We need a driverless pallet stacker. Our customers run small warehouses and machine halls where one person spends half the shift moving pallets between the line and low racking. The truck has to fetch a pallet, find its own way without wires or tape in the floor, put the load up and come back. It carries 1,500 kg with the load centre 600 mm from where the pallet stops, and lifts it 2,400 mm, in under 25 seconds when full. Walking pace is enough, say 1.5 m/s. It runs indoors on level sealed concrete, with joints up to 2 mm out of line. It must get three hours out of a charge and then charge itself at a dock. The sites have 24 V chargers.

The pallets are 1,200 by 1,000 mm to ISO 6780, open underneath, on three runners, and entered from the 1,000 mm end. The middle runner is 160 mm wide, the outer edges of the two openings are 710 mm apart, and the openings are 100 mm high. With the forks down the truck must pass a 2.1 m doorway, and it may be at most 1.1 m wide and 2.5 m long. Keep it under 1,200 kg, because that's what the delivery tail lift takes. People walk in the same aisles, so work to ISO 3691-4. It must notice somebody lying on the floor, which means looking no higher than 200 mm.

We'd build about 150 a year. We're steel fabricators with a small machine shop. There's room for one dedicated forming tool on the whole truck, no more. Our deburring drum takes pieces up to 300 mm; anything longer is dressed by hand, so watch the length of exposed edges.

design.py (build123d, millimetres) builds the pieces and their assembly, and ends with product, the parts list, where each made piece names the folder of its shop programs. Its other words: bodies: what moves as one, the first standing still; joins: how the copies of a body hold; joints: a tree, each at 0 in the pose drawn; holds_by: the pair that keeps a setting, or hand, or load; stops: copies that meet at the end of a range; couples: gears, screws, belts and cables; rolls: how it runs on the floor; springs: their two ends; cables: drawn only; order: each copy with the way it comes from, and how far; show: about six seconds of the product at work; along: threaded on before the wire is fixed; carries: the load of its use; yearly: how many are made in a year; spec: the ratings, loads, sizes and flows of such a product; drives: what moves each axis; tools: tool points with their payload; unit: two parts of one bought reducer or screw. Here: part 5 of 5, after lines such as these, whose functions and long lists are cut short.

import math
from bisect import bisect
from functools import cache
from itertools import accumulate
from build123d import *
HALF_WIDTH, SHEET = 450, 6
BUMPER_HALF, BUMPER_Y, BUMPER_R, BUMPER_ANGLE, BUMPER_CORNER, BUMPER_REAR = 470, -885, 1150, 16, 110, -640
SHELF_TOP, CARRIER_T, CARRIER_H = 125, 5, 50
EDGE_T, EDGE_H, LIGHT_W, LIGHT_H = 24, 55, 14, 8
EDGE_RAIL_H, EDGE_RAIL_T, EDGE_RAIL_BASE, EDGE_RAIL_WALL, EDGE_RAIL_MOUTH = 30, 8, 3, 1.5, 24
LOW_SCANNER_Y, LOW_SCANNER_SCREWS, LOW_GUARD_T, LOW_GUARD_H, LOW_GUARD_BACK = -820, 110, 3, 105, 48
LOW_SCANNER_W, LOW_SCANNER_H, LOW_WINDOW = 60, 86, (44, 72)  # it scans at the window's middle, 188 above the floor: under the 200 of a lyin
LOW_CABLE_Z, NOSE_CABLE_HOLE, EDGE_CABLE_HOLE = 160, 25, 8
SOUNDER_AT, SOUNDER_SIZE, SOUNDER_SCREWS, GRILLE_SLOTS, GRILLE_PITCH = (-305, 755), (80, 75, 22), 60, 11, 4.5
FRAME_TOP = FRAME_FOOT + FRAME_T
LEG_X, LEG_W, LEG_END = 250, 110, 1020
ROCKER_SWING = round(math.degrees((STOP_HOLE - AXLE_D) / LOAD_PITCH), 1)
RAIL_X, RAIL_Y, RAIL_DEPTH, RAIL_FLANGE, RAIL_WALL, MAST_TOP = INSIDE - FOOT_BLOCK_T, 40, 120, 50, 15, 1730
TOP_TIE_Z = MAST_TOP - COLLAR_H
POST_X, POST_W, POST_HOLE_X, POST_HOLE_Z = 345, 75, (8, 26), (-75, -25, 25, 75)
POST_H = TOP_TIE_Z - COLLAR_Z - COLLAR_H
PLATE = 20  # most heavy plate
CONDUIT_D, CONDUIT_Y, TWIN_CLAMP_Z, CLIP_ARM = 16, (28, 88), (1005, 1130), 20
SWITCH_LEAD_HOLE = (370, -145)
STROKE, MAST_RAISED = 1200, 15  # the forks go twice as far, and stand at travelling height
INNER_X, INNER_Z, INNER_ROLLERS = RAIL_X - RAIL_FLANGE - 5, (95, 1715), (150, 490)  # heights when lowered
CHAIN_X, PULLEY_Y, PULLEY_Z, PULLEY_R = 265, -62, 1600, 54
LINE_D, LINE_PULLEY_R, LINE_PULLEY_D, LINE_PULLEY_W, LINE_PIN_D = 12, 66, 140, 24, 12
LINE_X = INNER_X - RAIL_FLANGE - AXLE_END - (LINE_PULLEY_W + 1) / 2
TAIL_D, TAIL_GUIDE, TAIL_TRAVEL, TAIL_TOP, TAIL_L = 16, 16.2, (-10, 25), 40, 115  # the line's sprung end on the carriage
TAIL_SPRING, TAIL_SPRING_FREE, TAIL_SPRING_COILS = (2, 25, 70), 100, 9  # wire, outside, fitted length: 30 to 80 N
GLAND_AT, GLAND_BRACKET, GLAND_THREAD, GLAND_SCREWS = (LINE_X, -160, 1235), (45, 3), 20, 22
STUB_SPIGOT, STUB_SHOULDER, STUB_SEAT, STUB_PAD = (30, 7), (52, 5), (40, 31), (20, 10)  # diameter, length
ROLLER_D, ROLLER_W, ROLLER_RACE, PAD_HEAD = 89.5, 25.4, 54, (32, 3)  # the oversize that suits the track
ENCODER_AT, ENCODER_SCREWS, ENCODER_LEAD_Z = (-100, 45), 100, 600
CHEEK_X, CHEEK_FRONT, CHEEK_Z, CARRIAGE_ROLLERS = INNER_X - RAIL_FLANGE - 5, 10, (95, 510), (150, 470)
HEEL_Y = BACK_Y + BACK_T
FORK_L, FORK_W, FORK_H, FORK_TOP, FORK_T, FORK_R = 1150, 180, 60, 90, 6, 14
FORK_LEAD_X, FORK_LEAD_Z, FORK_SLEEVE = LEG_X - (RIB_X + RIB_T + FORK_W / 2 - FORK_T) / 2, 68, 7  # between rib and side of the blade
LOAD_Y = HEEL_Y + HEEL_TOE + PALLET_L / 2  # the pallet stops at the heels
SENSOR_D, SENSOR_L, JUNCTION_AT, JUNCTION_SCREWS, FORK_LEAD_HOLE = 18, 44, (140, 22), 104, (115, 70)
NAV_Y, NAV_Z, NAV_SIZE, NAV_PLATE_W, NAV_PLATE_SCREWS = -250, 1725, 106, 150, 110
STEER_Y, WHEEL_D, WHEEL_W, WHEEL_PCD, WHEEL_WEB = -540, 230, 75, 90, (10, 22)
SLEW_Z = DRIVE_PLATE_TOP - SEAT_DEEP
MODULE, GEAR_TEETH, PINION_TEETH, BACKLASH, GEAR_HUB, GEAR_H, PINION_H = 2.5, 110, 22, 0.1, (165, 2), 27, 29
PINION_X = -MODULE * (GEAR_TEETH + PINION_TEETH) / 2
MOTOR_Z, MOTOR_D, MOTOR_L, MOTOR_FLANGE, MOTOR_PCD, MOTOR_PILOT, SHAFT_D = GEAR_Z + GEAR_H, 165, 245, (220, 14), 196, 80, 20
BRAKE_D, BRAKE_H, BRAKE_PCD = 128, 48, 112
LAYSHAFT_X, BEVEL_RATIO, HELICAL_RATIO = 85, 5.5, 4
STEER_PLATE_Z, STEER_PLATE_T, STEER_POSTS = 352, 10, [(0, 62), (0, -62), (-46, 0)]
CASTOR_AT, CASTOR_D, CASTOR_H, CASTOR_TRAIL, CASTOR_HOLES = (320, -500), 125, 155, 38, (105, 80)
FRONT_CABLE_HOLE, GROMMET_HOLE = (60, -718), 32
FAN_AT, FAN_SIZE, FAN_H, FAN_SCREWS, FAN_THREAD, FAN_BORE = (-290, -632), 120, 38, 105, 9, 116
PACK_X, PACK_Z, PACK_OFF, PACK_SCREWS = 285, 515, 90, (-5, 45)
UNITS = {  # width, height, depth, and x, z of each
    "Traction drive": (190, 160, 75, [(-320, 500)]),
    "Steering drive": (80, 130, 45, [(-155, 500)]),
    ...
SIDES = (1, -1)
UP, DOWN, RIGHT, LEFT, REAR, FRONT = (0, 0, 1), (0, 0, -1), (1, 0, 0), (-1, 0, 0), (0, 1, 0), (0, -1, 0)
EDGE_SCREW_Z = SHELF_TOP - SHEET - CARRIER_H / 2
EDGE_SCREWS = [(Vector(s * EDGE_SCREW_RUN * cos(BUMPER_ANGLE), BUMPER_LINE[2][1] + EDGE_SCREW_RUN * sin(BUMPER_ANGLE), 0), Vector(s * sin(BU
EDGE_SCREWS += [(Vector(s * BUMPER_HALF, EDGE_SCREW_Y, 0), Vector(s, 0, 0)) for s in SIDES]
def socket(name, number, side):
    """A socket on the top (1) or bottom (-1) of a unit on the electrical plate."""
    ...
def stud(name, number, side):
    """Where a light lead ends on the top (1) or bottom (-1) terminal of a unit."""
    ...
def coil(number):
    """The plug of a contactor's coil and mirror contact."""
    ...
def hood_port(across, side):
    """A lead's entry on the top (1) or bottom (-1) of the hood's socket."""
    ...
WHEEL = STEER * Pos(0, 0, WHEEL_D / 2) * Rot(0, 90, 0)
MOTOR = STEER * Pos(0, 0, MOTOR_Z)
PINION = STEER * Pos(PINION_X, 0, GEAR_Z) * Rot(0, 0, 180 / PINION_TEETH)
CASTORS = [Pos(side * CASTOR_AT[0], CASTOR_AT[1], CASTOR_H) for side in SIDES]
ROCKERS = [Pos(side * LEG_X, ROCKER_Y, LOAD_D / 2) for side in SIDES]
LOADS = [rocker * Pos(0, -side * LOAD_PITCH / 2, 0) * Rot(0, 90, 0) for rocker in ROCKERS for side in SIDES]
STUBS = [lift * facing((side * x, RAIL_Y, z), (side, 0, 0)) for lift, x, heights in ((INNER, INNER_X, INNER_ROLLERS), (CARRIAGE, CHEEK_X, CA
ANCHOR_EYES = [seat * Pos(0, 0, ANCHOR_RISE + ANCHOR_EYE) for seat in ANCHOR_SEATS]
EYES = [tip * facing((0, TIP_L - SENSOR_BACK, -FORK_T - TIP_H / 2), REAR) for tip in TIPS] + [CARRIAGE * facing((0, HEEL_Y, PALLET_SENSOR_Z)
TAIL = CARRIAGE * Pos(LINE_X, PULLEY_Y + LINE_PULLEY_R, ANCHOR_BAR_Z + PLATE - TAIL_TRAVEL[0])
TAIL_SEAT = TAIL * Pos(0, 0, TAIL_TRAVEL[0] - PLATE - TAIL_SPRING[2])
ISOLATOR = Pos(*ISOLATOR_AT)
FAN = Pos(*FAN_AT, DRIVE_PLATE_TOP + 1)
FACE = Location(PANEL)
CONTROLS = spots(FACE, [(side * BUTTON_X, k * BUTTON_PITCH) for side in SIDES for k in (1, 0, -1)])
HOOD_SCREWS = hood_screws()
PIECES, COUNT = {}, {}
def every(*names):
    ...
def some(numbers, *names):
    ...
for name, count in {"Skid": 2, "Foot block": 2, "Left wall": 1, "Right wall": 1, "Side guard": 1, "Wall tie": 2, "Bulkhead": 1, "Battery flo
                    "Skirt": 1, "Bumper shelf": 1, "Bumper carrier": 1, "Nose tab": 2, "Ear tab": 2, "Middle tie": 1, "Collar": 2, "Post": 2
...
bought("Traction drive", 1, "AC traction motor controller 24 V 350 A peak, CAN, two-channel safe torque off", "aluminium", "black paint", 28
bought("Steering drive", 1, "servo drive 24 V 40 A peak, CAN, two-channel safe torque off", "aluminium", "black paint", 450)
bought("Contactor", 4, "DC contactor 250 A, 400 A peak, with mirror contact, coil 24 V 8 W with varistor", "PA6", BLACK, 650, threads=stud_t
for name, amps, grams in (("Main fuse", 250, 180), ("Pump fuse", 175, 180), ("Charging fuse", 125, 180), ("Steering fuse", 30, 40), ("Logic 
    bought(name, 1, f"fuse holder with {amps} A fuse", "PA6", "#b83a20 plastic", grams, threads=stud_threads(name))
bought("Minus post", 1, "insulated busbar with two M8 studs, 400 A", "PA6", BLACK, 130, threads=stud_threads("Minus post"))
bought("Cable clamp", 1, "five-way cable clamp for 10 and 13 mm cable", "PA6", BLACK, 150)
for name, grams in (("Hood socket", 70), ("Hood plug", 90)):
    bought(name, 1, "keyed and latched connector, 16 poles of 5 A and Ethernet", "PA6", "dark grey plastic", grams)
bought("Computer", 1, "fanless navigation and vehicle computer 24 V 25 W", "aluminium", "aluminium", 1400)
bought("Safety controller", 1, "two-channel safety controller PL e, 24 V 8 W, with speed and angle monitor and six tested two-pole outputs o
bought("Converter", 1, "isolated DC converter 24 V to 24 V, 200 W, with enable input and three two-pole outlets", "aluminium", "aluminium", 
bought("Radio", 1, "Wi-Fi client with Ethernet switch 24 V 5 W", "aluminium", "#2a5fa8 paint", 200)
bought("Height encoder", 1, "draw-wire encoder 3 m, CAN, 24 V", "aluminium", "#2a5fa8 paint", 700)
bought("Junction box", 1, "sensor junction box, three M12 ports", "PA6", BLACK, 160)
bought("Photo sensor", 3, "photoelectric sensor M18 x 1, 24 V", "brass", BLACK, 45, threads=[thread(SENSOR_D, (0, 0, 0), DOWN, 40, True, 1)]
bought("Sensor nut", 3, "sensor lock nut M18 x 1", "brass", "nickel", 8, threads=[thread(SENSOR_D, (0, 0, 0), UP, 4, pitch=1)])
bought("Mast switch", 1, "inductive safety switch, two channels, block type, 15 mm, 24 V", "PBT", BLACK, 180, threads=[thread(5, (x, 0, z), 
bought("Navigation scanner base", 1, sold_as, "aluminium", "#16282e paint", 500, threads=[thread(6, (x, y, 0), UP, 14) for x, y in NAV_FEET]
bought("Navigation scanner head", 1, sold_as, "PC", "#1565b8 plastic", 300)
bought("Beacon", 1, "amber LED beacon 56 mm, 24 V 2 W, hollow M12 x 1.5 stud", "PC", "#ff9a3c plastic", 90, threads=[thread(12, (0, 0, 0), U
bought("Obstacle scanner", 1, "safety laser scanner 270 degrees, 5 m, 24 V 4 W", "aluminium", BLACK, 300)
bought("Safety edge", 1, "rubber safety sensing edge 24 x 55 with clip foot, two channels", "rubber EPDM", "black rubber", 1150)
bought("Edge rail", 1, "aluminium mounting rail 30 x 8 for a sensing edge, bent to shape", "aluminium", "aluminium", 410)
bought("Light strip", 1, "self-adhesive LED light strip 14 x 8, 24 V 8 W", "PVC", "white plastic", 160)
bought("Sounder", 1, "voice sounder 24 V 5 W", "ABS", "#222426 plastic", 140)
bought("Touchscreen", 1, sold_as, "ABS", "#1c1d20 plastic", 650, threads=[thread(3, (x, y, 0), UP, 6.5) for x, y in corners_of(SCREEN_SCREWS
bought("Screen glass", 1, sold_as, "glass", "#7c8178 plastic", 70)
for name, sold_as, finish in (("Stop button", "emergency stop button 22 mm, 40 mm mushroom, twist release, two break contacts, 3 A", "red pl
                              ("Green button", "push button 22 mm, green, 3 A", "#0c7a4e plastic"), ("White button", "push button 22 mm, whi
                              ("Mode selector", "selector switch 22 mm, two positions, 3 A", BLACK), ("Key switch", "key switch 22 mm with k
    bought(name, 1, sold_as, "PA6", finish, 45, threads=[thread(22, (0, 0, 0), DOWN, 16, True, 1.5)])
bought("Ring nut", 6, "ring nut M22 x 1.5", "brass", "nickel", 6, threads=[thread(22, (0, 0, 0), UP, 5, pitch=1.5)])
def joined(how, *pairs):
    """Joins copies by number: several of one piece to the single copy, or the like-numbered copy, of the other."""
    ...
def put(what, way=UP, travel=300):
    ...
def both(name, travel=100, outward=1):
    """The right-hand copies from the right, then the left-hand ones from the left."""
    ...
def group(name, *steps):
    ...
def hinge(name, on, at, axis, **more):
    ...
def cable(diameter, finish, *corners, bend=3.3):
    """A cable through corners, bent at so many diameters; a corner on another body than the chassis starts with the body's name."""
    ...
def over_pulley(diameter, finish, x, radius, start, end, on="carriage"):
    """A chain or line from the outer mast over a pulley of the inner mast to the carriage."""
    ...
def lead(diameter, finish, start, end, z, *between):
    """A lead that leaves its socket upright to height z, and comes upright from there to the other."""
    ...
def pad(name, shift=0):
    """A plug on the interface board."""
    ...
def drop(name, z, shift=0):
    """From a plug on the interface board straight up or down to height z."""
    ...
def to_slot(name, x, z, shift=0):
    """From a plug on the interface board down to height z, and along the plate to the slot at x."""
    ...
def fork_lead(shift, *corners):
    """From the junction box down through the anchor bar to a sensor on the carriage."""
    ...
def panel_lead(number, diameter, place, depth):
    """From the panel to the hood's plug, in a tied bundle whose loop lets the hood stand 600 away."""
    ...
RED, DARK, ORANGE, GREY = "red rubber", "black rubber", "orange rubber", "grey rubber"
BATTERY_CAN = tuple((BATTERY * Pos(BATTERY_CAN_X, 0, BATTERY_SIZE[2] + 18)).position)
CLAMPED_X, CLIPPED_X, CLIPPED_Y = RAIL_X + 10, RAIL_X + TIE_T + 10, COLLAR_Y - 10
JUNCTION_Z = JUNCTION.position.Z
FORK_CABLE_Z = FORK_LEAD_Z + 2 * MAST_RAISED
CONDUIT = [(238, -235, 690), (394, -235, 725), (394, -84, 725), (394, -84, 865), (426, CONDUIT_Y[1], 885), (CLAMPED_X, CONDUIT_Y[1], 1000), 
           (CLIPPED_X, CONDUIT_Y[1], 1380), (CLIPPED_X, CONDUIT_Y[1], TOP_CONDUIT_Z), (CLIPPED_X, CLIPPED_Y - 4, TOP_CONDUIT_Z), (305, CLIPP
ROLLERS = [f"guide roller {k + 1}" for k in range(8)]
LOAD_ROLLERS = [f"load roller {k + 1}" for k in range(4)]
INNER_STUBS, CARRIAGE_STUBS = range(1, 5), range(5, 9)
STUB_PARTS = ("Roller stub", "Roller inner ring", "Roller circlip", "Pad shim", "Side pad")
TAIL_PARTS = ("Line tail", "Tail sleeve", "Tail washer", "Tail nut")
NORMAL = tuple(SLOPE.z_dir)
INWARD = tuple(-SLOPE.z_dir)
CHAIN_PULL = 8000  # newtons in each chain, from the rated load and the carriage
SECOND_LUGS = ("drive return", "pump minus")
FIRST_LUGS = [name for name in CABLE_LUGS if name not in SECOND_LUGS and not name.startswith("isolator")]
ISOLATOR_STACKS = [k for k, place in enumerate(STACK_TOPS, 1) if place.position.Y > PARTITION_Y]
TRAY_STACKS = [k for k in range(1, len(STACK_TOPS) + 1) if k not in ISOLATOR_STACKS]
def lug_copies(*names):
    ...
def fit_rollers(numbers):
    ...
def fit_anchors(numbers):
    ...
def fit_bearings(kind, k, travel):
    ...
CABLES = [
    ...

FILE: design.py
    cable(5, RED, stud("Logic fuse", 0, 1), (22, -406, 662.5), (22, -396, 590), (*socket("Converter", 2, -1)[:2], 590), socket("Converter", 2, -1)),
    cable(5, DARK, stud("Minus post", 0, -1), (90, -418, 618), (60, -390, 605), (20, -390, 572), (*socket("Converter", 1, -1)[:2], 572), socket("Converter", 1, -1)),
    lead(4, GREY, socket("Converter", 0, -1), hood_port(-1, -1), 592, (-96, -384, 592), (-96, -384, 710)),
    lead(5, GREY, socket("Converter", 0, 1), socket("Computer", 5, -1), 704, (-205, -388, 704), (-250, -378, 700)),
    cable(5, GREY, socket("Converter", 1, 1), socket("Safety controller", 6, -1)),
    lead(5, GREY, socket("Converter", 2, 1), pad("Supply"), 718, (30, -412, 718), (30, -412, 864)),
    cable(4, DARK, socket("Computer", 1, -1), (-369, -410, 700), (-385, -480, 650), (-365, -540, 420), (FAN_AT[0] - 30, FAN_AT[1] + FAN_SIZE / 2 + 20, 315), (FAN_AT[0] - 30, FAN_AT[1] + FAN_SIZE / 2, 315)),
    # safety controller: main contactors, safe torque off, brake, the board's rail, stop button, encoders
    lead(5, GREY, socket("Safety controller", 5, -1), coil(0), 708, (-72, -414, 690), (-72, -414, 620), (20, -416, 600)),
    lead(5, GREY, socket("Safety controller", 4, -1), coil(1), 705, (-86, -414, 690), (-86, -414, 590), (-20, -412, 580)),
    lead(5, GREY, socket("Safety controller", 0, -1), socket("Traction drive", 7, -1), 705, (-203, -395, 680), (-203, -395, 390)),
    lead(5, GREY, socket("Safety controller", 3, -1), socket("Steering drive", 2, -1), 710, (-106, -392, 685), (-104, -392, 480), (-92, -416, 400)),
    cable(5, GREY, socket("Safety controller", 3, 1), (-120, -400, 865), (-120, -445, 865), (-125, -490, 740), (-110, -590, 735),
          ("steering", -10, STEER_Y - 30, 715), ("steering", 48, STEER_Y + 12, 700), ("steering", 48, STEER_Y + 12, MOTOR_Z + MOTOR_L + BRAKE_H)),
    lead(5, GREY, socket("Safety controller", 6, 1), pad("Safe supply"), 862),
    lead(5, GREY, socket("Safety controller", 5, 1), hood_port(-1, 1), 869),
    cable(5, GREY, socket("Safety controller", 1, 1), (-168, -400, 865), (-168, -445, 865), (-150, -480, 750), ("steering", 12, STEER_Y, 740), ("steering", 12, STEER_Y, MOTOR_Z + MOTOR_L + BRAKE_H + 28)),
    cable(5, GREY, socket("Safety controller", 2, 1), (-144, -400, 872), (-185, -450, 872), (-185, -490, 700), (PINION_X, STEER_Y, 630), (PINION_X, STEER_Y, STEER_PLATE_Z + STEER_PLATE_T + 218)),
    # motor encoder to its drive, lowering valve, pump and charging contactor
    cable(5, GREY, socket("Traction drive", 1, 1), (-379, -432, 635), (-372, -480, 690), (-320, -520, 745), ("steering", 0, STEER_Y, 735), ("steering", 0, STEER_Y, MOTOR_Z + MOTOR_L + BRAKE_H + 28)),
    cable(5, GREY, *drop("Valve", 729), (45, -450, 729), (150, -510, 715), (190, -537, 640), (PACK_X - 25, -537, 620), (PACK_X - 25, -537, PACK_Z + 39)),

    lead(4, GREY, pad("Pump coil"), coil(2), 720, (72, -384, 700), (72, -380, 596), (30, -380, 580)),
    lead(4, GREY, pad("Charging coil"), coil(3), 616, (135, -385, 612), (150, -390, 575)),
    # CAN and Ethernet
    lead(5, GREY, socket("Safety controller", 0, 1), socket("Computer", 6, 1), 866),
    lead(5, GREY, pad("Host bus"), socket("Computer", 5, 1), 876, (-130, -380, 876)),
    lead(5, GREY, socket("Computer", 3, -1), socket("Traction drive", 0, 1), 710, (-300, -415, 640)),
    lead(5, GREY, socket("Traction drive", 6, -1), socket("Steering drive", 1, -1), 378),
    cable(5, GREY, *to_slot("Field bus", 228, 718, 4), (228, -300, 718), (*BATTERY_CAN[:2], 640), BATTERY_CAN),
    cable(5, GREY, socket("Computer", 0, -1), socket("Radio", 0, 1)),
    cable(5, GREY, *to_slot("Field bus", 244, 712, -4), (244, -215, 712), (190, -165, 670), (ENCODER_AT[0], -165, ENCODER_LEAD_Z), (ENCODER_AT[0], -90, ENCODER_LEAD_Z), (ENCODER_AT[0], -90, FRAME_TOP + 7),
          (ENCODER_AT[0], ENCODER_AT[1] - 35, FRAME_TOP + 7)),
    {"d": 1, "finish": "steel", "through": [["chassis", [*ENCODER_AT, FRAME_TOP + 90], UP], ["carriage", [*ENCODER_AT, JUNCTION_Z - PLATE - 36], UP]]},  # the height encoder's wire
    # panel: touch panel and six controls to the hood's plug; from its socket to computer and board
    panel_lead(0, 6, FACE, 36), *(panel_lead(k, 4, place, 47) for k, place in enumerate(CONTROLS, 1)),
    lead(6, GREY, hood_port(1, -1), socket("Computer", 4, -1), 697, (-205, -380, 692), (-262, -374, 690)),
    lead(5, GREY, hood_port(1, 1), pad("Buttons"), 852),
    # nose and wall
    cable(6, DARK, socket("Safety controller", 1, -1), (-168, -400, 630), (-215, -470, 628), (-260, -520, 622), (-260, -690, 380), (FRONT_CABLE_HOLE[0] - 5, FRONT_CABLE_HOLE[1], 380), (FRONT_CABLE_HOLE[0] - 5, FRONT_CABLE_HOLE[1], 235),
          (-3, -718, 205), (-3, -718, LOW_CABLE_Z), (-3, LOW_SCANNER_Y + LOW_SCANNER_W / 2, LOW_CABLE_Z)),
    cable(5, DARK, socket("Safety controller", 2, -1), (-146, -400, 640), (-215, -478, 636), (-275, -520, 620), (-275, -700, 392), (FRONT_CABLE_HOLE[0] + 5, FRONT_CABLE_HOLE[1], 392), (FRONT_CABLE_HOLE[0] + 5, FRONT_CABLE_HOLE[1], 62),
          (30, -800, 62), (0, -840, EDGE_SCREW_Z), (0, BUMPER_Y - EDGE_RAIL_T + 1, EDGE_SCREW_Z)),
    cable(4, DARK, *drop("Light strip", 730), (159, -445, 730), (-100, -485, 715), (-245, -510, 610), (-245, -680, 368), (FRONT_CABLE_HOLE[0], FRONT_CABLE_HOLE[1] + 8, 368), (FRONT_CABLE_HOLE[0], FRONT_CABLE_HOLE[1] + 8, 215),
          (4, -735, 200), (4, -735, LOW_CABLE_Z + 2), (4, -782, LOW_CABLE_Z + 2), (80, -782, SHELF_TOP + 14), (80, BUMPER_Y + LIGHT_W + 3, SHELF_TOP + 4)),
    cable(4, GREY, *to_slot("Sounder", 256, 730), (256, SOUNDER_AT[0], 735), (380, *SOUNDER_AT), (HALF_WIDTH + 3, *SOUNDER_AT)),
    # conduits up the right column: navigation scanner and beacon; mast switch; fork sensors
    cable(CONDUIT_D, DARK, socket("Computer", 6, -1), (-247, -404, 645), (-130, -470, 650), (100, -468, 684), (238, -385, 684), *CONDUIT, (105, NAV_Y + 12, NAV_Z + 18), (NAV_SIZE / 2 + 14, NAV_Y + 12, NAV_Z + 18)),
    cable(4, DARK, *to_slot("Beacon", 250, 724), (244, -320, 700), *CONDUIT, (80, NAV_Y - 6, NAV_Z - 12), (0, NAV_Y - 2, NAV_Z - 12), (0, NAV_Y, TOP_TIE_Z + 8), bend=13.2),
    cable(CONDUIT_D - 4, DARK, socket("Safety controller", 4, 1), (-96, -400, 884), (235, -394, 884), (235, -394, 745), (235, -240, 740), (325, -222, 735), (396, -215, 760), (396, -106, 760), (396, -106, 885), (CLAMPED_X + 4, -30, 900),
          (CLAMPED_X + 2, CONDUIT_Y[0], 915), (CLAMPED_X, CONDUIT_Y[0], 1000), (CLAMPED_X, CONDUIT_Y[0], 1355), (CLAMPED_X, -75, 1355), (*SWITCH_LEAD_HOLE, 1350), (*SWITCH_LEAD_HOLE, 1500), (POST_X + 17, -150, 1545), (POST_X + 17, -150, TOP_TIE_Z - POST_H / 2 + POST_HOLE_Z[2] - 10), bend=4),
    cable(LINE_D, DARK, *to_slot("Sensors", 268, 700), (268, -190, 720), (375, -190, 725), (375, -107, 765), (378, -110, 905), (425, -40, 985), (395, -130, 1085), (GLAND_AT[0], GLAND_AT[1], 1140),
          (*GLAND_AT[:2], GLAND_AT[2] + 70), bend=6),
    # over the pulley the line is a hose that takes the pull; its 7 mm flexing cable lies loose in it, and leaves the sprung tail in a slack loop
    over_pulley(LINE_D, DARK, LINE_X, LINE_PULLEY_R, (GLAND_AT[1], GLAND_AT[2] + 70), TAIL.position.Z + TAIL_TOP, "line tail"),
    cable(7, DARK, ("line tail", *(TAIL * Pos(0, 0, -TAIL_L)).position), *(("carriage", *corner) for corner in (
        (LINE_X, TAIL.position.Y, 145), (FORK_LEAD_HOLE[0], FORK_LEAD_HOLE[1] + 6, 145), (FORK_LEAD_HOLE[0], FORK_LEAD_HOLE[1] + 6, JUNCTION_Z + 34), (FORK_LEAD_HOLE[0], JUNCTION_AT[1] + 25, JUNCTION_Z + 34)))),
    *(fork_lead(8 * side, (side * FORK_LEAD_X, 92, 190), (side * FORK_LEAD_X, 92, FORK_CABLE_Z), (side * FORK_LEAD_X, 1090, FORK_CABLE_Z), (side * LEG_X, 1190, EYES[0].position.Z),
                (side * LEG_X, EYES[0].position.Y - SENSOR_L, EYES[0].position.Z)) for side in SIDES),
    fork_lead(0, (0, 50, EYES[2].position.Z), (0, HEEL_Y - SENSOR_L, EYES[2].position.Z)),
]

product = {
    "name": "Autonomous pallet stacker",
    "yearly": 150,
    "pieces": PIECES,
    "bodies": {
        "chassis": ["Sill-1"],
        "steering": every("Slewing inner ring", "Gearbox case", "Ring gear", "Gear screw", "Motor stator", "Motor screw", "Brake body", "Brake screw", "Motor encoder", "Encoder screw"),
        "traction": every("Gearbox output", "Wheel centre", "Wheel tread", "Wheel nut"),
        "layshaft": every("Gearbox layshaft"),
        "traction rotor": every("Gearbox input", "Motor rotor", "Brake disc"),
        "pinion": every("Steering shaft", "Pinion", "Pinion washer", "Pinion screw"),
        "inner mast": every("Inner rail", "Foot bar", "Head plate", "Head bar", "Rod lug", "Lug gusset", "Lug bush", "Keeper", "Cylinder rod", "Thrust disc", "Slide washer", "Rod sleeve", "Rod nut",
                            "Stop screw", "Pulley axle", "Pulley bearing inner ring", "Pulley circlip", "Line pulley screw") + some(INNER_STUBS, *STUB_PARTS),
        "carriage": every("Back plate", "Cheek", "Anchor bar", "Fork blade", "Fork rib", "Tip plate", "Tip band", "Sensor tab", "Guard hoop", "Hoop screw", "Tail spring",
                          "Photo sensor", "Sensor nut", "Junction box", "Junction screw", "Lead sleeve", "Wire eye")
                    + ["Plate grommet-2"] + some(CARRIAGE_STUBS, *STUB_PARTS) + some((3, 4), "Chain anchor", "Anchor nut", "Anchor lock nut"),
        "line pulley": every("Line pulley"),
        "line tail": every(*TAIL_PARTS),
        **{f"chain end {k}": [f"Chain end-{k}"] for k in range(1, 5)},
        **{f"anchor pin {k}": some([k], "Anchor pin", "Anchor clip") for k in range(1, 5)},
        "isolator": every("Isolator handle"),
        **{f"rocker {k}": some((2 * k - 1, 2 * k), "Rocker", "Load axle") + some(range(4 * k - 3, 4 * k + 1), "Axle pin", "Load bearing inner ring", "Load shim") for k in (1, 2)},
        "fan": every("Fan rotor"),
        **{f"chain pulley {k}": [f"Chain pulley-{k}", *some((2 * k - 1, 2 * k), "Pulley bearing outer ring")] for k in (1, 2)},
        **{name: [f"Roller-{k}"] for k, name in enumerate(ROLLERS, 1)},
        **{name: some([k], "Load hub", "Load tread") + some((2 * k - 1, 2 * k), "Load bearing outer ring") for k, name in enumerate(LOAD_ROLLERS, 1)},
        **{f"castor {part} {k}": [f"Castor {part}-{k}"] for k in (1, 2) for part in ("fork", "wheel")},
    },
    "joins": [
        # MAG welds in a jig
        *joined("weld", ("Leg", "Sill"), ("Skid", "Sill"), ("Right rail", "Sill"), ("Left rail", "Sill"), ("Foot block", "Sill"), ("Foot block-1", "Right rail"), ("Foot block-2", "Left rail"), ("Bulkhead", "Sill"),
                ("Battery floor", "Bulkhead"), ("Partition", "Battery floor"), ("Drive plate", "Partition"), ("Castor bracket", "Drive plate"), ("Skirt", "Drive plate"), ("Bumper shelf", "Skirt"),
                ("Bumper carrier", "Bumper shelf"), ("Nose tab", "Drive plate"), ("Isolator well", "Bulkhead"), ("Wall tie", "Bulkhead"), ("Side guard", "Left wall"), ("Post", "Collar"), ("Post", "Top tie"), ("Cylinder bracket", "Collar"), ("Deck lip", "Deck"), ("Deck ledge", "Deck")),
        *(join for k, side in ((1, "Right"), (2, "Left")) for join in joined(
            "weld", *((name, f"{side} wall") for name in ("Sill", "Bulkhead", "Battery floor", "Partition", "Drive plate", "Skirt", f"Foot block-{k}", f"Wall tie-{k}", f"Ear tab-{k}")),
            *((name, f"{side} rail") for name in ("Middle tie", "Top tie", f"Collar-{k}", f"Cylinder bracket-{k}", f"Wall tie-{k}")))),
        *joined("weld", ("Inner rail", "Foot bar"), ("Head plate", "Inner rail"), ("Head plate", "Head bar"), ("Rod lug", "Head plate"), ("Lug gusset", "Rod lug"), ("Lug gusset", "Head plate"), ("Keeper", "Head bar"), ("Pulley axle", "Head plate"),
                *((f"Roller stub-{k}", f"Inner rail-{(k + 1) // 2}") for k in INNER_STUBS), *((f"Roller stub-{k}", f"Cheek-{(k - 3) // 2}") for k in CARRIAGE_STUBS),
                ("Cheek", "Back plate"), ("Cheek", "Anchor bar"), ("Anchor bar", "Back plate"), ("Fork blade", "Back plate"), ("Fork rib", "Fork blade"), ("Fork rib", "Back plate"),
                ("Tip plate", "Fork blade"), ("Tip band", "Tip plate"), ("Tip band", "Fork blade"), ("Sensor tab", "Tip plate")),
        *joined("press", ("Pivot pin", "Leg"), *((f"Axle pin-{k + 1}", f"Rocker-{k // 4 * 2 + k % 2 + 1}") for k in range(8)),
                ("Load bearing outer ring", "Load hub"), ("Pulley bearing outer ring", "Chain pulley"), ("Side pad", "Roller stub"), ("Lead sleeve", "Back plate"), ("Edge sleeve", "Bumper carrier")),
        *joined("glue", ("Light strip", "Bumper shelf"), ("Hood seal", "Deck ledge"), ("Screen glass", "Touchscreen")),
        *joined("snap", ("Safety edge", "Edge rail"), ("Anchor clip", "Anchor pin")),
        *joined("press", ("Battery plug", "Battery")),  # pushed in by hand; it is the sprung contacts that latch it
    ],
    "joints": [
        hinge("steering", "chassis", (0, STEER_Y, SLEW_Z), UP, range=[-90, 90]),
        hinge("traction", "steering", WHEEL.position, RIGHT),
        {"name": "mast", "type": "slide", "on": "chassis", "moves": "inner mast", "at": [0, RAIL_Y, INNER_ROLLERS[0]], "axis": UP, "range": [-MAST_RAISED, STROKE - MAST_RAISED]},
        {"name": "forks", "type": "slide", "on": "inner mast", "moves": "carriage", "at": [0, RAIL_Y, CARRIAGE_ROLLERS[0]], "axis": UP, "range": [-MAST_RAISED, STROKE - MAST_RAISED]},
        hinge("pinion", "chassis", PINION.position, UP),
        hinge("layshaft", "steering", (LAYSHAFT_X, STEER_Y, 250), UP),
        hinge("traction rotor", "steering", MOTOR.position, UP),
        hinge("fan", "chassis", FAN.position, UP),
        hinge("line pulley", "inner mast", (LINE_X, PULLEY_Y, PULLEY_Z + MAST_RAISED), RIGHT),
        *(hinge(f"chain pulley {k}", "inner mast", (side * CHAIN_X, PULLEY_Y, PULLEY_Z + MAST_RAISED), RIGHT) for k, side in enumerate(SIDES, 1)),
        *(hinge(name, "inner mast" if k < 4 else "carriage", (STUBS[k] * Pos(0, 0, STUB_SHOULDER[1] + ROLLER_W / 2)).position, RIGHT) for k, name in enumerate(ROLLERS)),
        *(hinge(f"rocker {k}", "chassis", place.position, RIGHT, range=[-ROCKER_SWING, ROCKER_SWING], holds_by="load") for k, place in enumerate(ROCKERS, 1)),
        *(hinge(name, f"rocker {k // 2 + 1}", LOADS[k].position, RIGHT) for k, name in enumerate(LOAD_ROLLERS)),
        *(hinge(f"chain end {k}", "chassis" if k < 3 else "carriage", eye.position, RIGHT, range=[-5, 5], holds_by="load") for k, eye in enumerate(ANCHOR_EYES, 1)),  # the chain's pull lines it up
        *(hinge(f"anchor pin {k}", "chassis" if k < 3 else "carriage", eye.position, RIGHT) for k, eye in enumerate(ANCHOR_EYES, 1)),
        hinge("isolator", "chassis", ISOLATOR.position, UP, range=[0, 90], holds_by=["Isolator handle-1", "Isolator-1"]),  # on and off, each in the switch's own detent
        {"name": "line tail", "type": "slide", "on": "carriage", "moves": "line tail", "at": list(TAIL.position), "axis": UP, "range": list(TAIL_TRAVEL), "holds_by": "load"},
        *(hinge(f"castor fork {k}", "chassis", place.position, UP) for k, place in enumerate(CASTORS, 1)),
        *(hinge(f"castor wheel {k}", f"castor fork {k}", place.position + Vector(0, CASTOR_TRAIL, CASTOR_D / 2 - CASTOR_H), RIGHT) for k, place in enumerate(CASTORS, 1)),
    ],
    "stops": [
        *({"joint": "mast", "at": end, "between": ["Cylinder rod-1", "Cylinder barrel-1"]} for end in (-MAST_RAISED, STROKE - MAST_RAISED)),
        *({"joint": f"rocker {k}", "at": side * ROCKER_SWING, "between": [f"Load axle-{2 * k}", f"Leg-{k}"]} for k in (1, 2) for side in SIDES),
        *({"joint": "line tail", "at": end, "between": [copy, "Anchor bar-1"]} for end, copy in zip(TAIL_TRAVEL, ("Line tail-1", "Tail sleeve-1"))),
    ],
    "springs": [{"copy": "Tail spring-1", "from": ["line tail", list(TAIL_SEAT.position)], "to": ["carriage", list((TAIL_SEAT * Pos(0, 0, TAIL_SPRING[2])).position)]}],
    "couples": [
        {"follows": "pinion", "drive": "steering", "ratio": -GEAR_TEETH / PINION_TEETH, "between": ["Pinion-1", "Ring gear-1"]},
        {"follows": "layshaft", "drive": "traction", "ratio": -BEVEL_RATIO, "between": ["Gearbox layshaft-1", "Gearbox output-1"], "unit": True},
        {"follows": "traction rotor", "drive": "layshaft", "ratio": -HELICAL_RATIO, "between": ["Gearbox input-1", "Gearbox layshaft-1"], "unit": True},
        {"follows": "forks", "drive": "mast", "ratio": 1, "cable": True},
    ],
    "drives": [
        # the servo's 0.64 N m through its own 40:1 reducer and the 5:1 ring gear give 128 N m, or 115 after losses
        {"joint": "steering", "by": ["Steering motor-1", "Steering shaft-1"], "rated": 110, "peak": 250, "speed": 90},
        {"joint": "traction", "by": ["Motor stator-1", "Motor rotor-1"], "rated": 145, "peak": 400, "speed": 750, "brake": True},
        {"joint": "mast", "by": ["Cylinder barrel-1", "Cylinder rod-1"], "rated": 41000, "peak": 44000, "speed": 60, "brake": True},
    ],
    "tools": [{"on": "Fork blade-1", "at": [0, LOAD_Y, FORK_TOP + 2 * MAST_RAISED], "payload_kg": 1500}],
    "carries": [{"on": every("Fork blade"), "newtons": 14700}],
    "rolls": {"along": FRONT, "driven_by": "traction",
              "wheels": [["traction", "Wheel tread-1"], *([name, f"Load tread-{k}"] for k, name in enumerate(LOAD_ROLLERS, 1)), *([f"castor wheel {k}", f"Castor wheel-{k}"] for k in (1, 2))]},
    "cables": CABLES,
    "order": [
        put("Sill"), put("Leg", REAR), put("Skid", DOWN), put(["Right rail", "Left rail"]), put("Foot block"), put("Middle tie", FRONT), put("Cylinder bracket", FRONT), *both("Collar"), put("Post", FRONT), put("Top tie"),
        put("Bulkhead", FRONT), put("Battery floor", FRONT), put("Partition", FRONT), put("Drive plate", FRONT), put("Castor bracket", DOWN, 200), put("Right wall", RIGHT), put("Left wall", LEFT), put("Wall tie", UP, 100),
        put("Side guard", LEFT), put("Skirt", FRONT), put("Bumper shelf", FRONT), put("Bumper carrier", FRONT), put("Nose tab"), put("Ear tab"), put("Isolator well", UP, 150),
        group("inner mast", put("Inner rail"), put("Foot bar", FRONT), put("Head plate", FRONT), put("Head bar", FRONT), *both("Rod lug"), *both("Lug gusset"), put("Keeper", REAR, 100),
              *both("Pulley axle", 100, -1), *fit_rollers(INNER_STUBS)),
        group("carriage", put("Back plate"), put("Cheek", FRONT), put("Anchor bar", FRONT), put("Fork rib", REAR), put("Fork blade"), put("Tip plate", REAR), put("Sensor tab", DOWN), put("Tip band", DOWN),
              *fit_rollers(CARRIAGE_STUBS), put("Guard hoop"), *both("Hoop screw", 30), put("Line tail", UP, 130), *(put(name, DOWN, 110) for name in ("Tail spring", *TAIL_PARTS[1:])),
              put("Photo sensor", REAR, 60), put("Sensor nut", FRONT, 45), put("Junction box"), put("Junction screw", UP, 60), put("Plate grommet-2"), put("Lead sleeve", FRONT, 30), put("Wire eye", DOWN, 30), *fit_anchors((3, 4))),
        *both("Mast pin", 70), put("Mast pin screw", UP, 30), put("Rocker", UP, 100), *both("Rocker pivot", 130), put("Pivot pin", UP, 100),
        *(step for k in range(1, 5) for step in (
            group(f"load roller {k}", put(some([k], "Load hub", "Load tread")), *fit_bearings("Load", k, (RIGHT, LEFT))), put(f"@load roller {k}", UP, 150),
            put(some((2 * k - 1, 2 * k), "Load shim"), UP, 100), put(f"Load axle-{k}", RIGHT if k < 3 else LEFT, 130))),
        put("Axle pin", UP, 100),
        put("Nose grommet", FRONT, 200), put("Wall grommet-1", REAR, 40), put("Wall grommet-2", FRONT, 40), put("Plate grommet-1", UP, 700), put("Bracket grommet", DOWN, 40), put("Sounder grommet", RIGHT, 20),

        put("Partition edging", REAR, 30), put(["Conduit edging", "Hose edging"], FRONT, 30),
        put("Fan guard"), put(["Fan frame", "Fan rotor"]), put("Fan screw", UP, 60),
        *(put(some([k], "Castor plate", "Castor fork", "Castor wheel"), DOWN, 200) for k in (1, 2)), put("Castor bolt", DOWN, 200),
        put(["Slewing outer ring", "Slewing inner ring"]), put("Slewing screw", UP, 60),
        group("wheel drive", put(["Gearbox case", "Gearbox input", "Gearbox layshaft", "Gearbox output"]), put(["Wheel centre", "Wheel tread"], LEFT), put("Wheel nut", LEFT, 80)),
        put("@wheel drive", DOWN, 350), put("Ring gear"), put("Gear screw", UP, 100), put(["Motor stator", "Motor rotor"]), put("Motor screw", UP, 60),
        put(["Brake body", "Brake disc"]), put("Brake screw", UP, 100), put("Motor encoder"), put("Encoder screw", UP, 40),
        group("steering drive", put("Steering plate"), put(["Steering motor", "Steering shaft"]), put("Steering motor screw", DOWN, 60), put("Pinion", DOWN, 60), put("Pinion washer", DOWN, 30), put("Pinion screw", DOWN, 30)),
        put("Steering post"), put("@steering drive"), put("Post screw", UP, 120),
        *fit_anchors((1, 2)), group("tee", put("Tee"), put("Hose end-1", UP, 30), put("Hose end-2", RIGHT, 30), put("Hose end-4", LEFT, 30)), put("@tee"), put("Tee screw", UP, 100), put("Height encoder"), put("Height encoder screw", UP, 100),
        *(put(some([k], "Cylinder barrel", "Cylinder rod"), UP, 1700) for k in (1, 2)), *both("Cylinder bolt", 60), put("Hose end-3", LEFT, 30), put("Hose end-5", RIGHT, 30),
        put(some((1, 2), "Thrust disc"), UP, 100), *(put(name, UP, 100) for name in ("Rod sleeve", "Slide washer", "Lug bush")),
        put("@inner mast", UP, 1700), put(some((3, 4), "Thrust disc"), UP, 60), put("Rod nut", UP, 60), put("@carriage", UP, 1750), *both("Stop screw", 30, -1),
        *(step for k, way in ((1, LEFT), (2, RIGHT)) for step in (
            group(f"pulley {k}", put(f"Chain pulley-{k}"), *fit_bearings("Pulley", k, (RIGHT, LEFT) if k == 1 else (LEFT, RIGHT))), put(f"@pulley {k}", way, 100), put(f"Pulley circlip-{k}", way, 30))),
        put("Line pulley", LEFT, 60), put("Line pulley screw", LEFT, 60),
        group("power pack", put(["Pump manifold", "Pump motor", "Oil tank", "Filler cap", "Lowering valve"]), put(["Pump screw", "Tank screw"], UP, 300)), put("@power pack", UP, 700), put("Pack bolt", REAR, 40), put("Pump hose end", REAR, 40),
        group("electrics", put("Electrical plate"), *(put(name, FRONT, 100) for name in UNITS if name != "Hood socket"), put(["Hood socket", "Hood plug"], FRONT, 100),
              put("Unit screw", FRONT, 90), put(["Link bar", "Feed bar"], FRONT, 40), *(put(lug_copies(*names), FRONT, 40) for names in (FIRST_LUGS, SECOND_LUGS)),
              *(put(some(TRAY_STACKS, name), FRONT, 40) for name in STUD_FITTINGS), put("Board spacer", FRONT, 30), put("Interface board", FRONT, 30), put("Board screw", FRONT, 30)),
        put("Plate spacer", FRONT, 30), {"put": ["@electrics"], "path": [[0, -2, 0], [0, 0, 600]]}, put("Plate screw", FRONT, 40),
        group("charging plate", put("Charging block"), put("Contact sleeve", RIGHT, 30), put("Charging strip", RIGHT, 30), put(["Strip screw", "Strip stud"], RIGHT, 50), put("Stud washer", LEFT, 30), put("Stud nut", LEFT, 30)),
        put("@charging plate", RIGHT, 60), put("Charge sleeve", RIGHT, 40), put("Charge washer", RIGHT, 40), put("Charge screw", RIGHT, 40), put("Sounder", RIGHT, 40), put("Sounder screw", RIGHT, 40),
        put("Battery", UP, 900), put("Battery screw", UP, 900), put("Battery plug", RIGHT, 40),
        group("isolator", put(["Isolator", "Isolator handle"]), put(lug_copies("isolator in", "isolator out"), DOWN, 30), *(put(some(ISOLATOR_STACKS, name), DOWN, 30) for name in STUD_FITTINGS)),
        {"put": ["@isolator"], "path": [[0, 0, -32], [0, -110, 0]]}, put("Isolator screw", UP, 100),
        put("Edge rail", FRONT), *(put(name, tuple(out), 50) for name, (_, out) in zip(every("Edge screw"), EDGE_SCREWS)), put("Edge sleeve", FRONT, 20), put("Safety edge", FRONT), put("Light strip", UP, 30),
        group("scanner guard", put("Scanner guard"), put("Guard grommet", FRONT, 30)), put("@scanner guard"), group("low scanner", put("Scanner fence"), put("Obstacle scanner", REAR, 100)), {"put": ["@low scanner"], "path": [[0, 0, 8], [0, -200, 0]]}, put("Low scanner screw", UP, 40),
        put("Mast switch", DOWN, 90), put("Switch screw", FRONT, 40), put("Twin clamp", RIGHT, 40), put("Clamp screw", RIGHT, 50),
        put(some((1, 2, 5), "Conduit clip"), RIGHT, 40), put(some((3, 4), "Conduit clip"), FRONT, 40), put(some((1, 2, 5), "Clip screw"), RIGHT, 30), put(some((3, 4), "Clip screw"), FRONT, 30),
        put("Gland bracket", FRONT, 50), put("Gland screw", FRONT, 30), put("Gland", UP, 30), put("Gland nut", DOWN, 20),
        put("Scanner plate", DOWN, 50), put("Scanner plate screw", DOWN, 40), put("Beacon", DOWN, 40), put("Beacon nut", UP, 30),
        put("Levelling spring", UP, 60), put(["Navigation scanner base", "Navigation scanner head"]), put("Levelling screw", DOWN, 80),
        group("panel", put("Panel"), put(["Touchscreen", "Screen glass"], NORMAL, 60), put("Screen screw", INWARD, 50),
              put(["Stop button", "Red button", "Green button", "White button", "Mode selector", "Key switch"], NORMAL, 70), put("Ring nut", INWARD, 60)),
        group("hood", put("Hood"), put("Panel gasket", NORMAL, 30), put("@panel", NORMAL, 100), put("Panel screw", NORMAL, 30), put("Panel washer", INWARD, 20), put("Panel nut", INWARD, 20)),
        *(put(name, tuple(out), 20) for name, (_, out, _) in zip(every("Hood pad"), HOOD_SCREWS)), put("@hood", FRONT, 450),
        *(put(name, tuple(out), 30) for kind in ("Hood washer", "Hood screw") for name, (_, out, _) in zip(every(kind), HOOD_SCREWS)),
        group("deck", put("Deck"), *both("Deck lip", 30), put("Deck ledge", DOWN, 40), put("Hood seal", UP, 20)), {"put": ["@deck"], "path": [[0, 20, 0], [0, 0, 150]]}, *both("Deck screw", 30),
    ],
    "show": [
        {"move": {"traction": -300}, "seconds": 1.2}, {"move": {"mast": 1100}, "seconds": 2}, {"move": {"mast": 100}, "seconds": 1.5},
        {"move": {"steering": 70}, "seconds": 0.6}, {"move": {"steering": 0}, "seconds": 0.6}, {"move": {"traction": 0, "mast": 0}, "seconds": 1.2},
    ],
    "spec": {
        "grams": 1000000,
        "volts": 24, "size": [990, 2195, 1840],
        "work": [{"drive": "mast", "by": "fluid", "out": "forks", "travel": STROKE, "newtons": 2 * 14700, "rated": 41000}],  # the load rises twice as far as the forks do in the inner mast
        "loads": [{"on": "Chain anchor-1", "newtons": CHAIN_PULL, "way": UP}, {"on": "Chain pulley-1", "newtons": 2 * CHAIN_PULL, "way": DOWN}, {"in": "Cylinder barrel-1", "bar": 140}],
    },
}
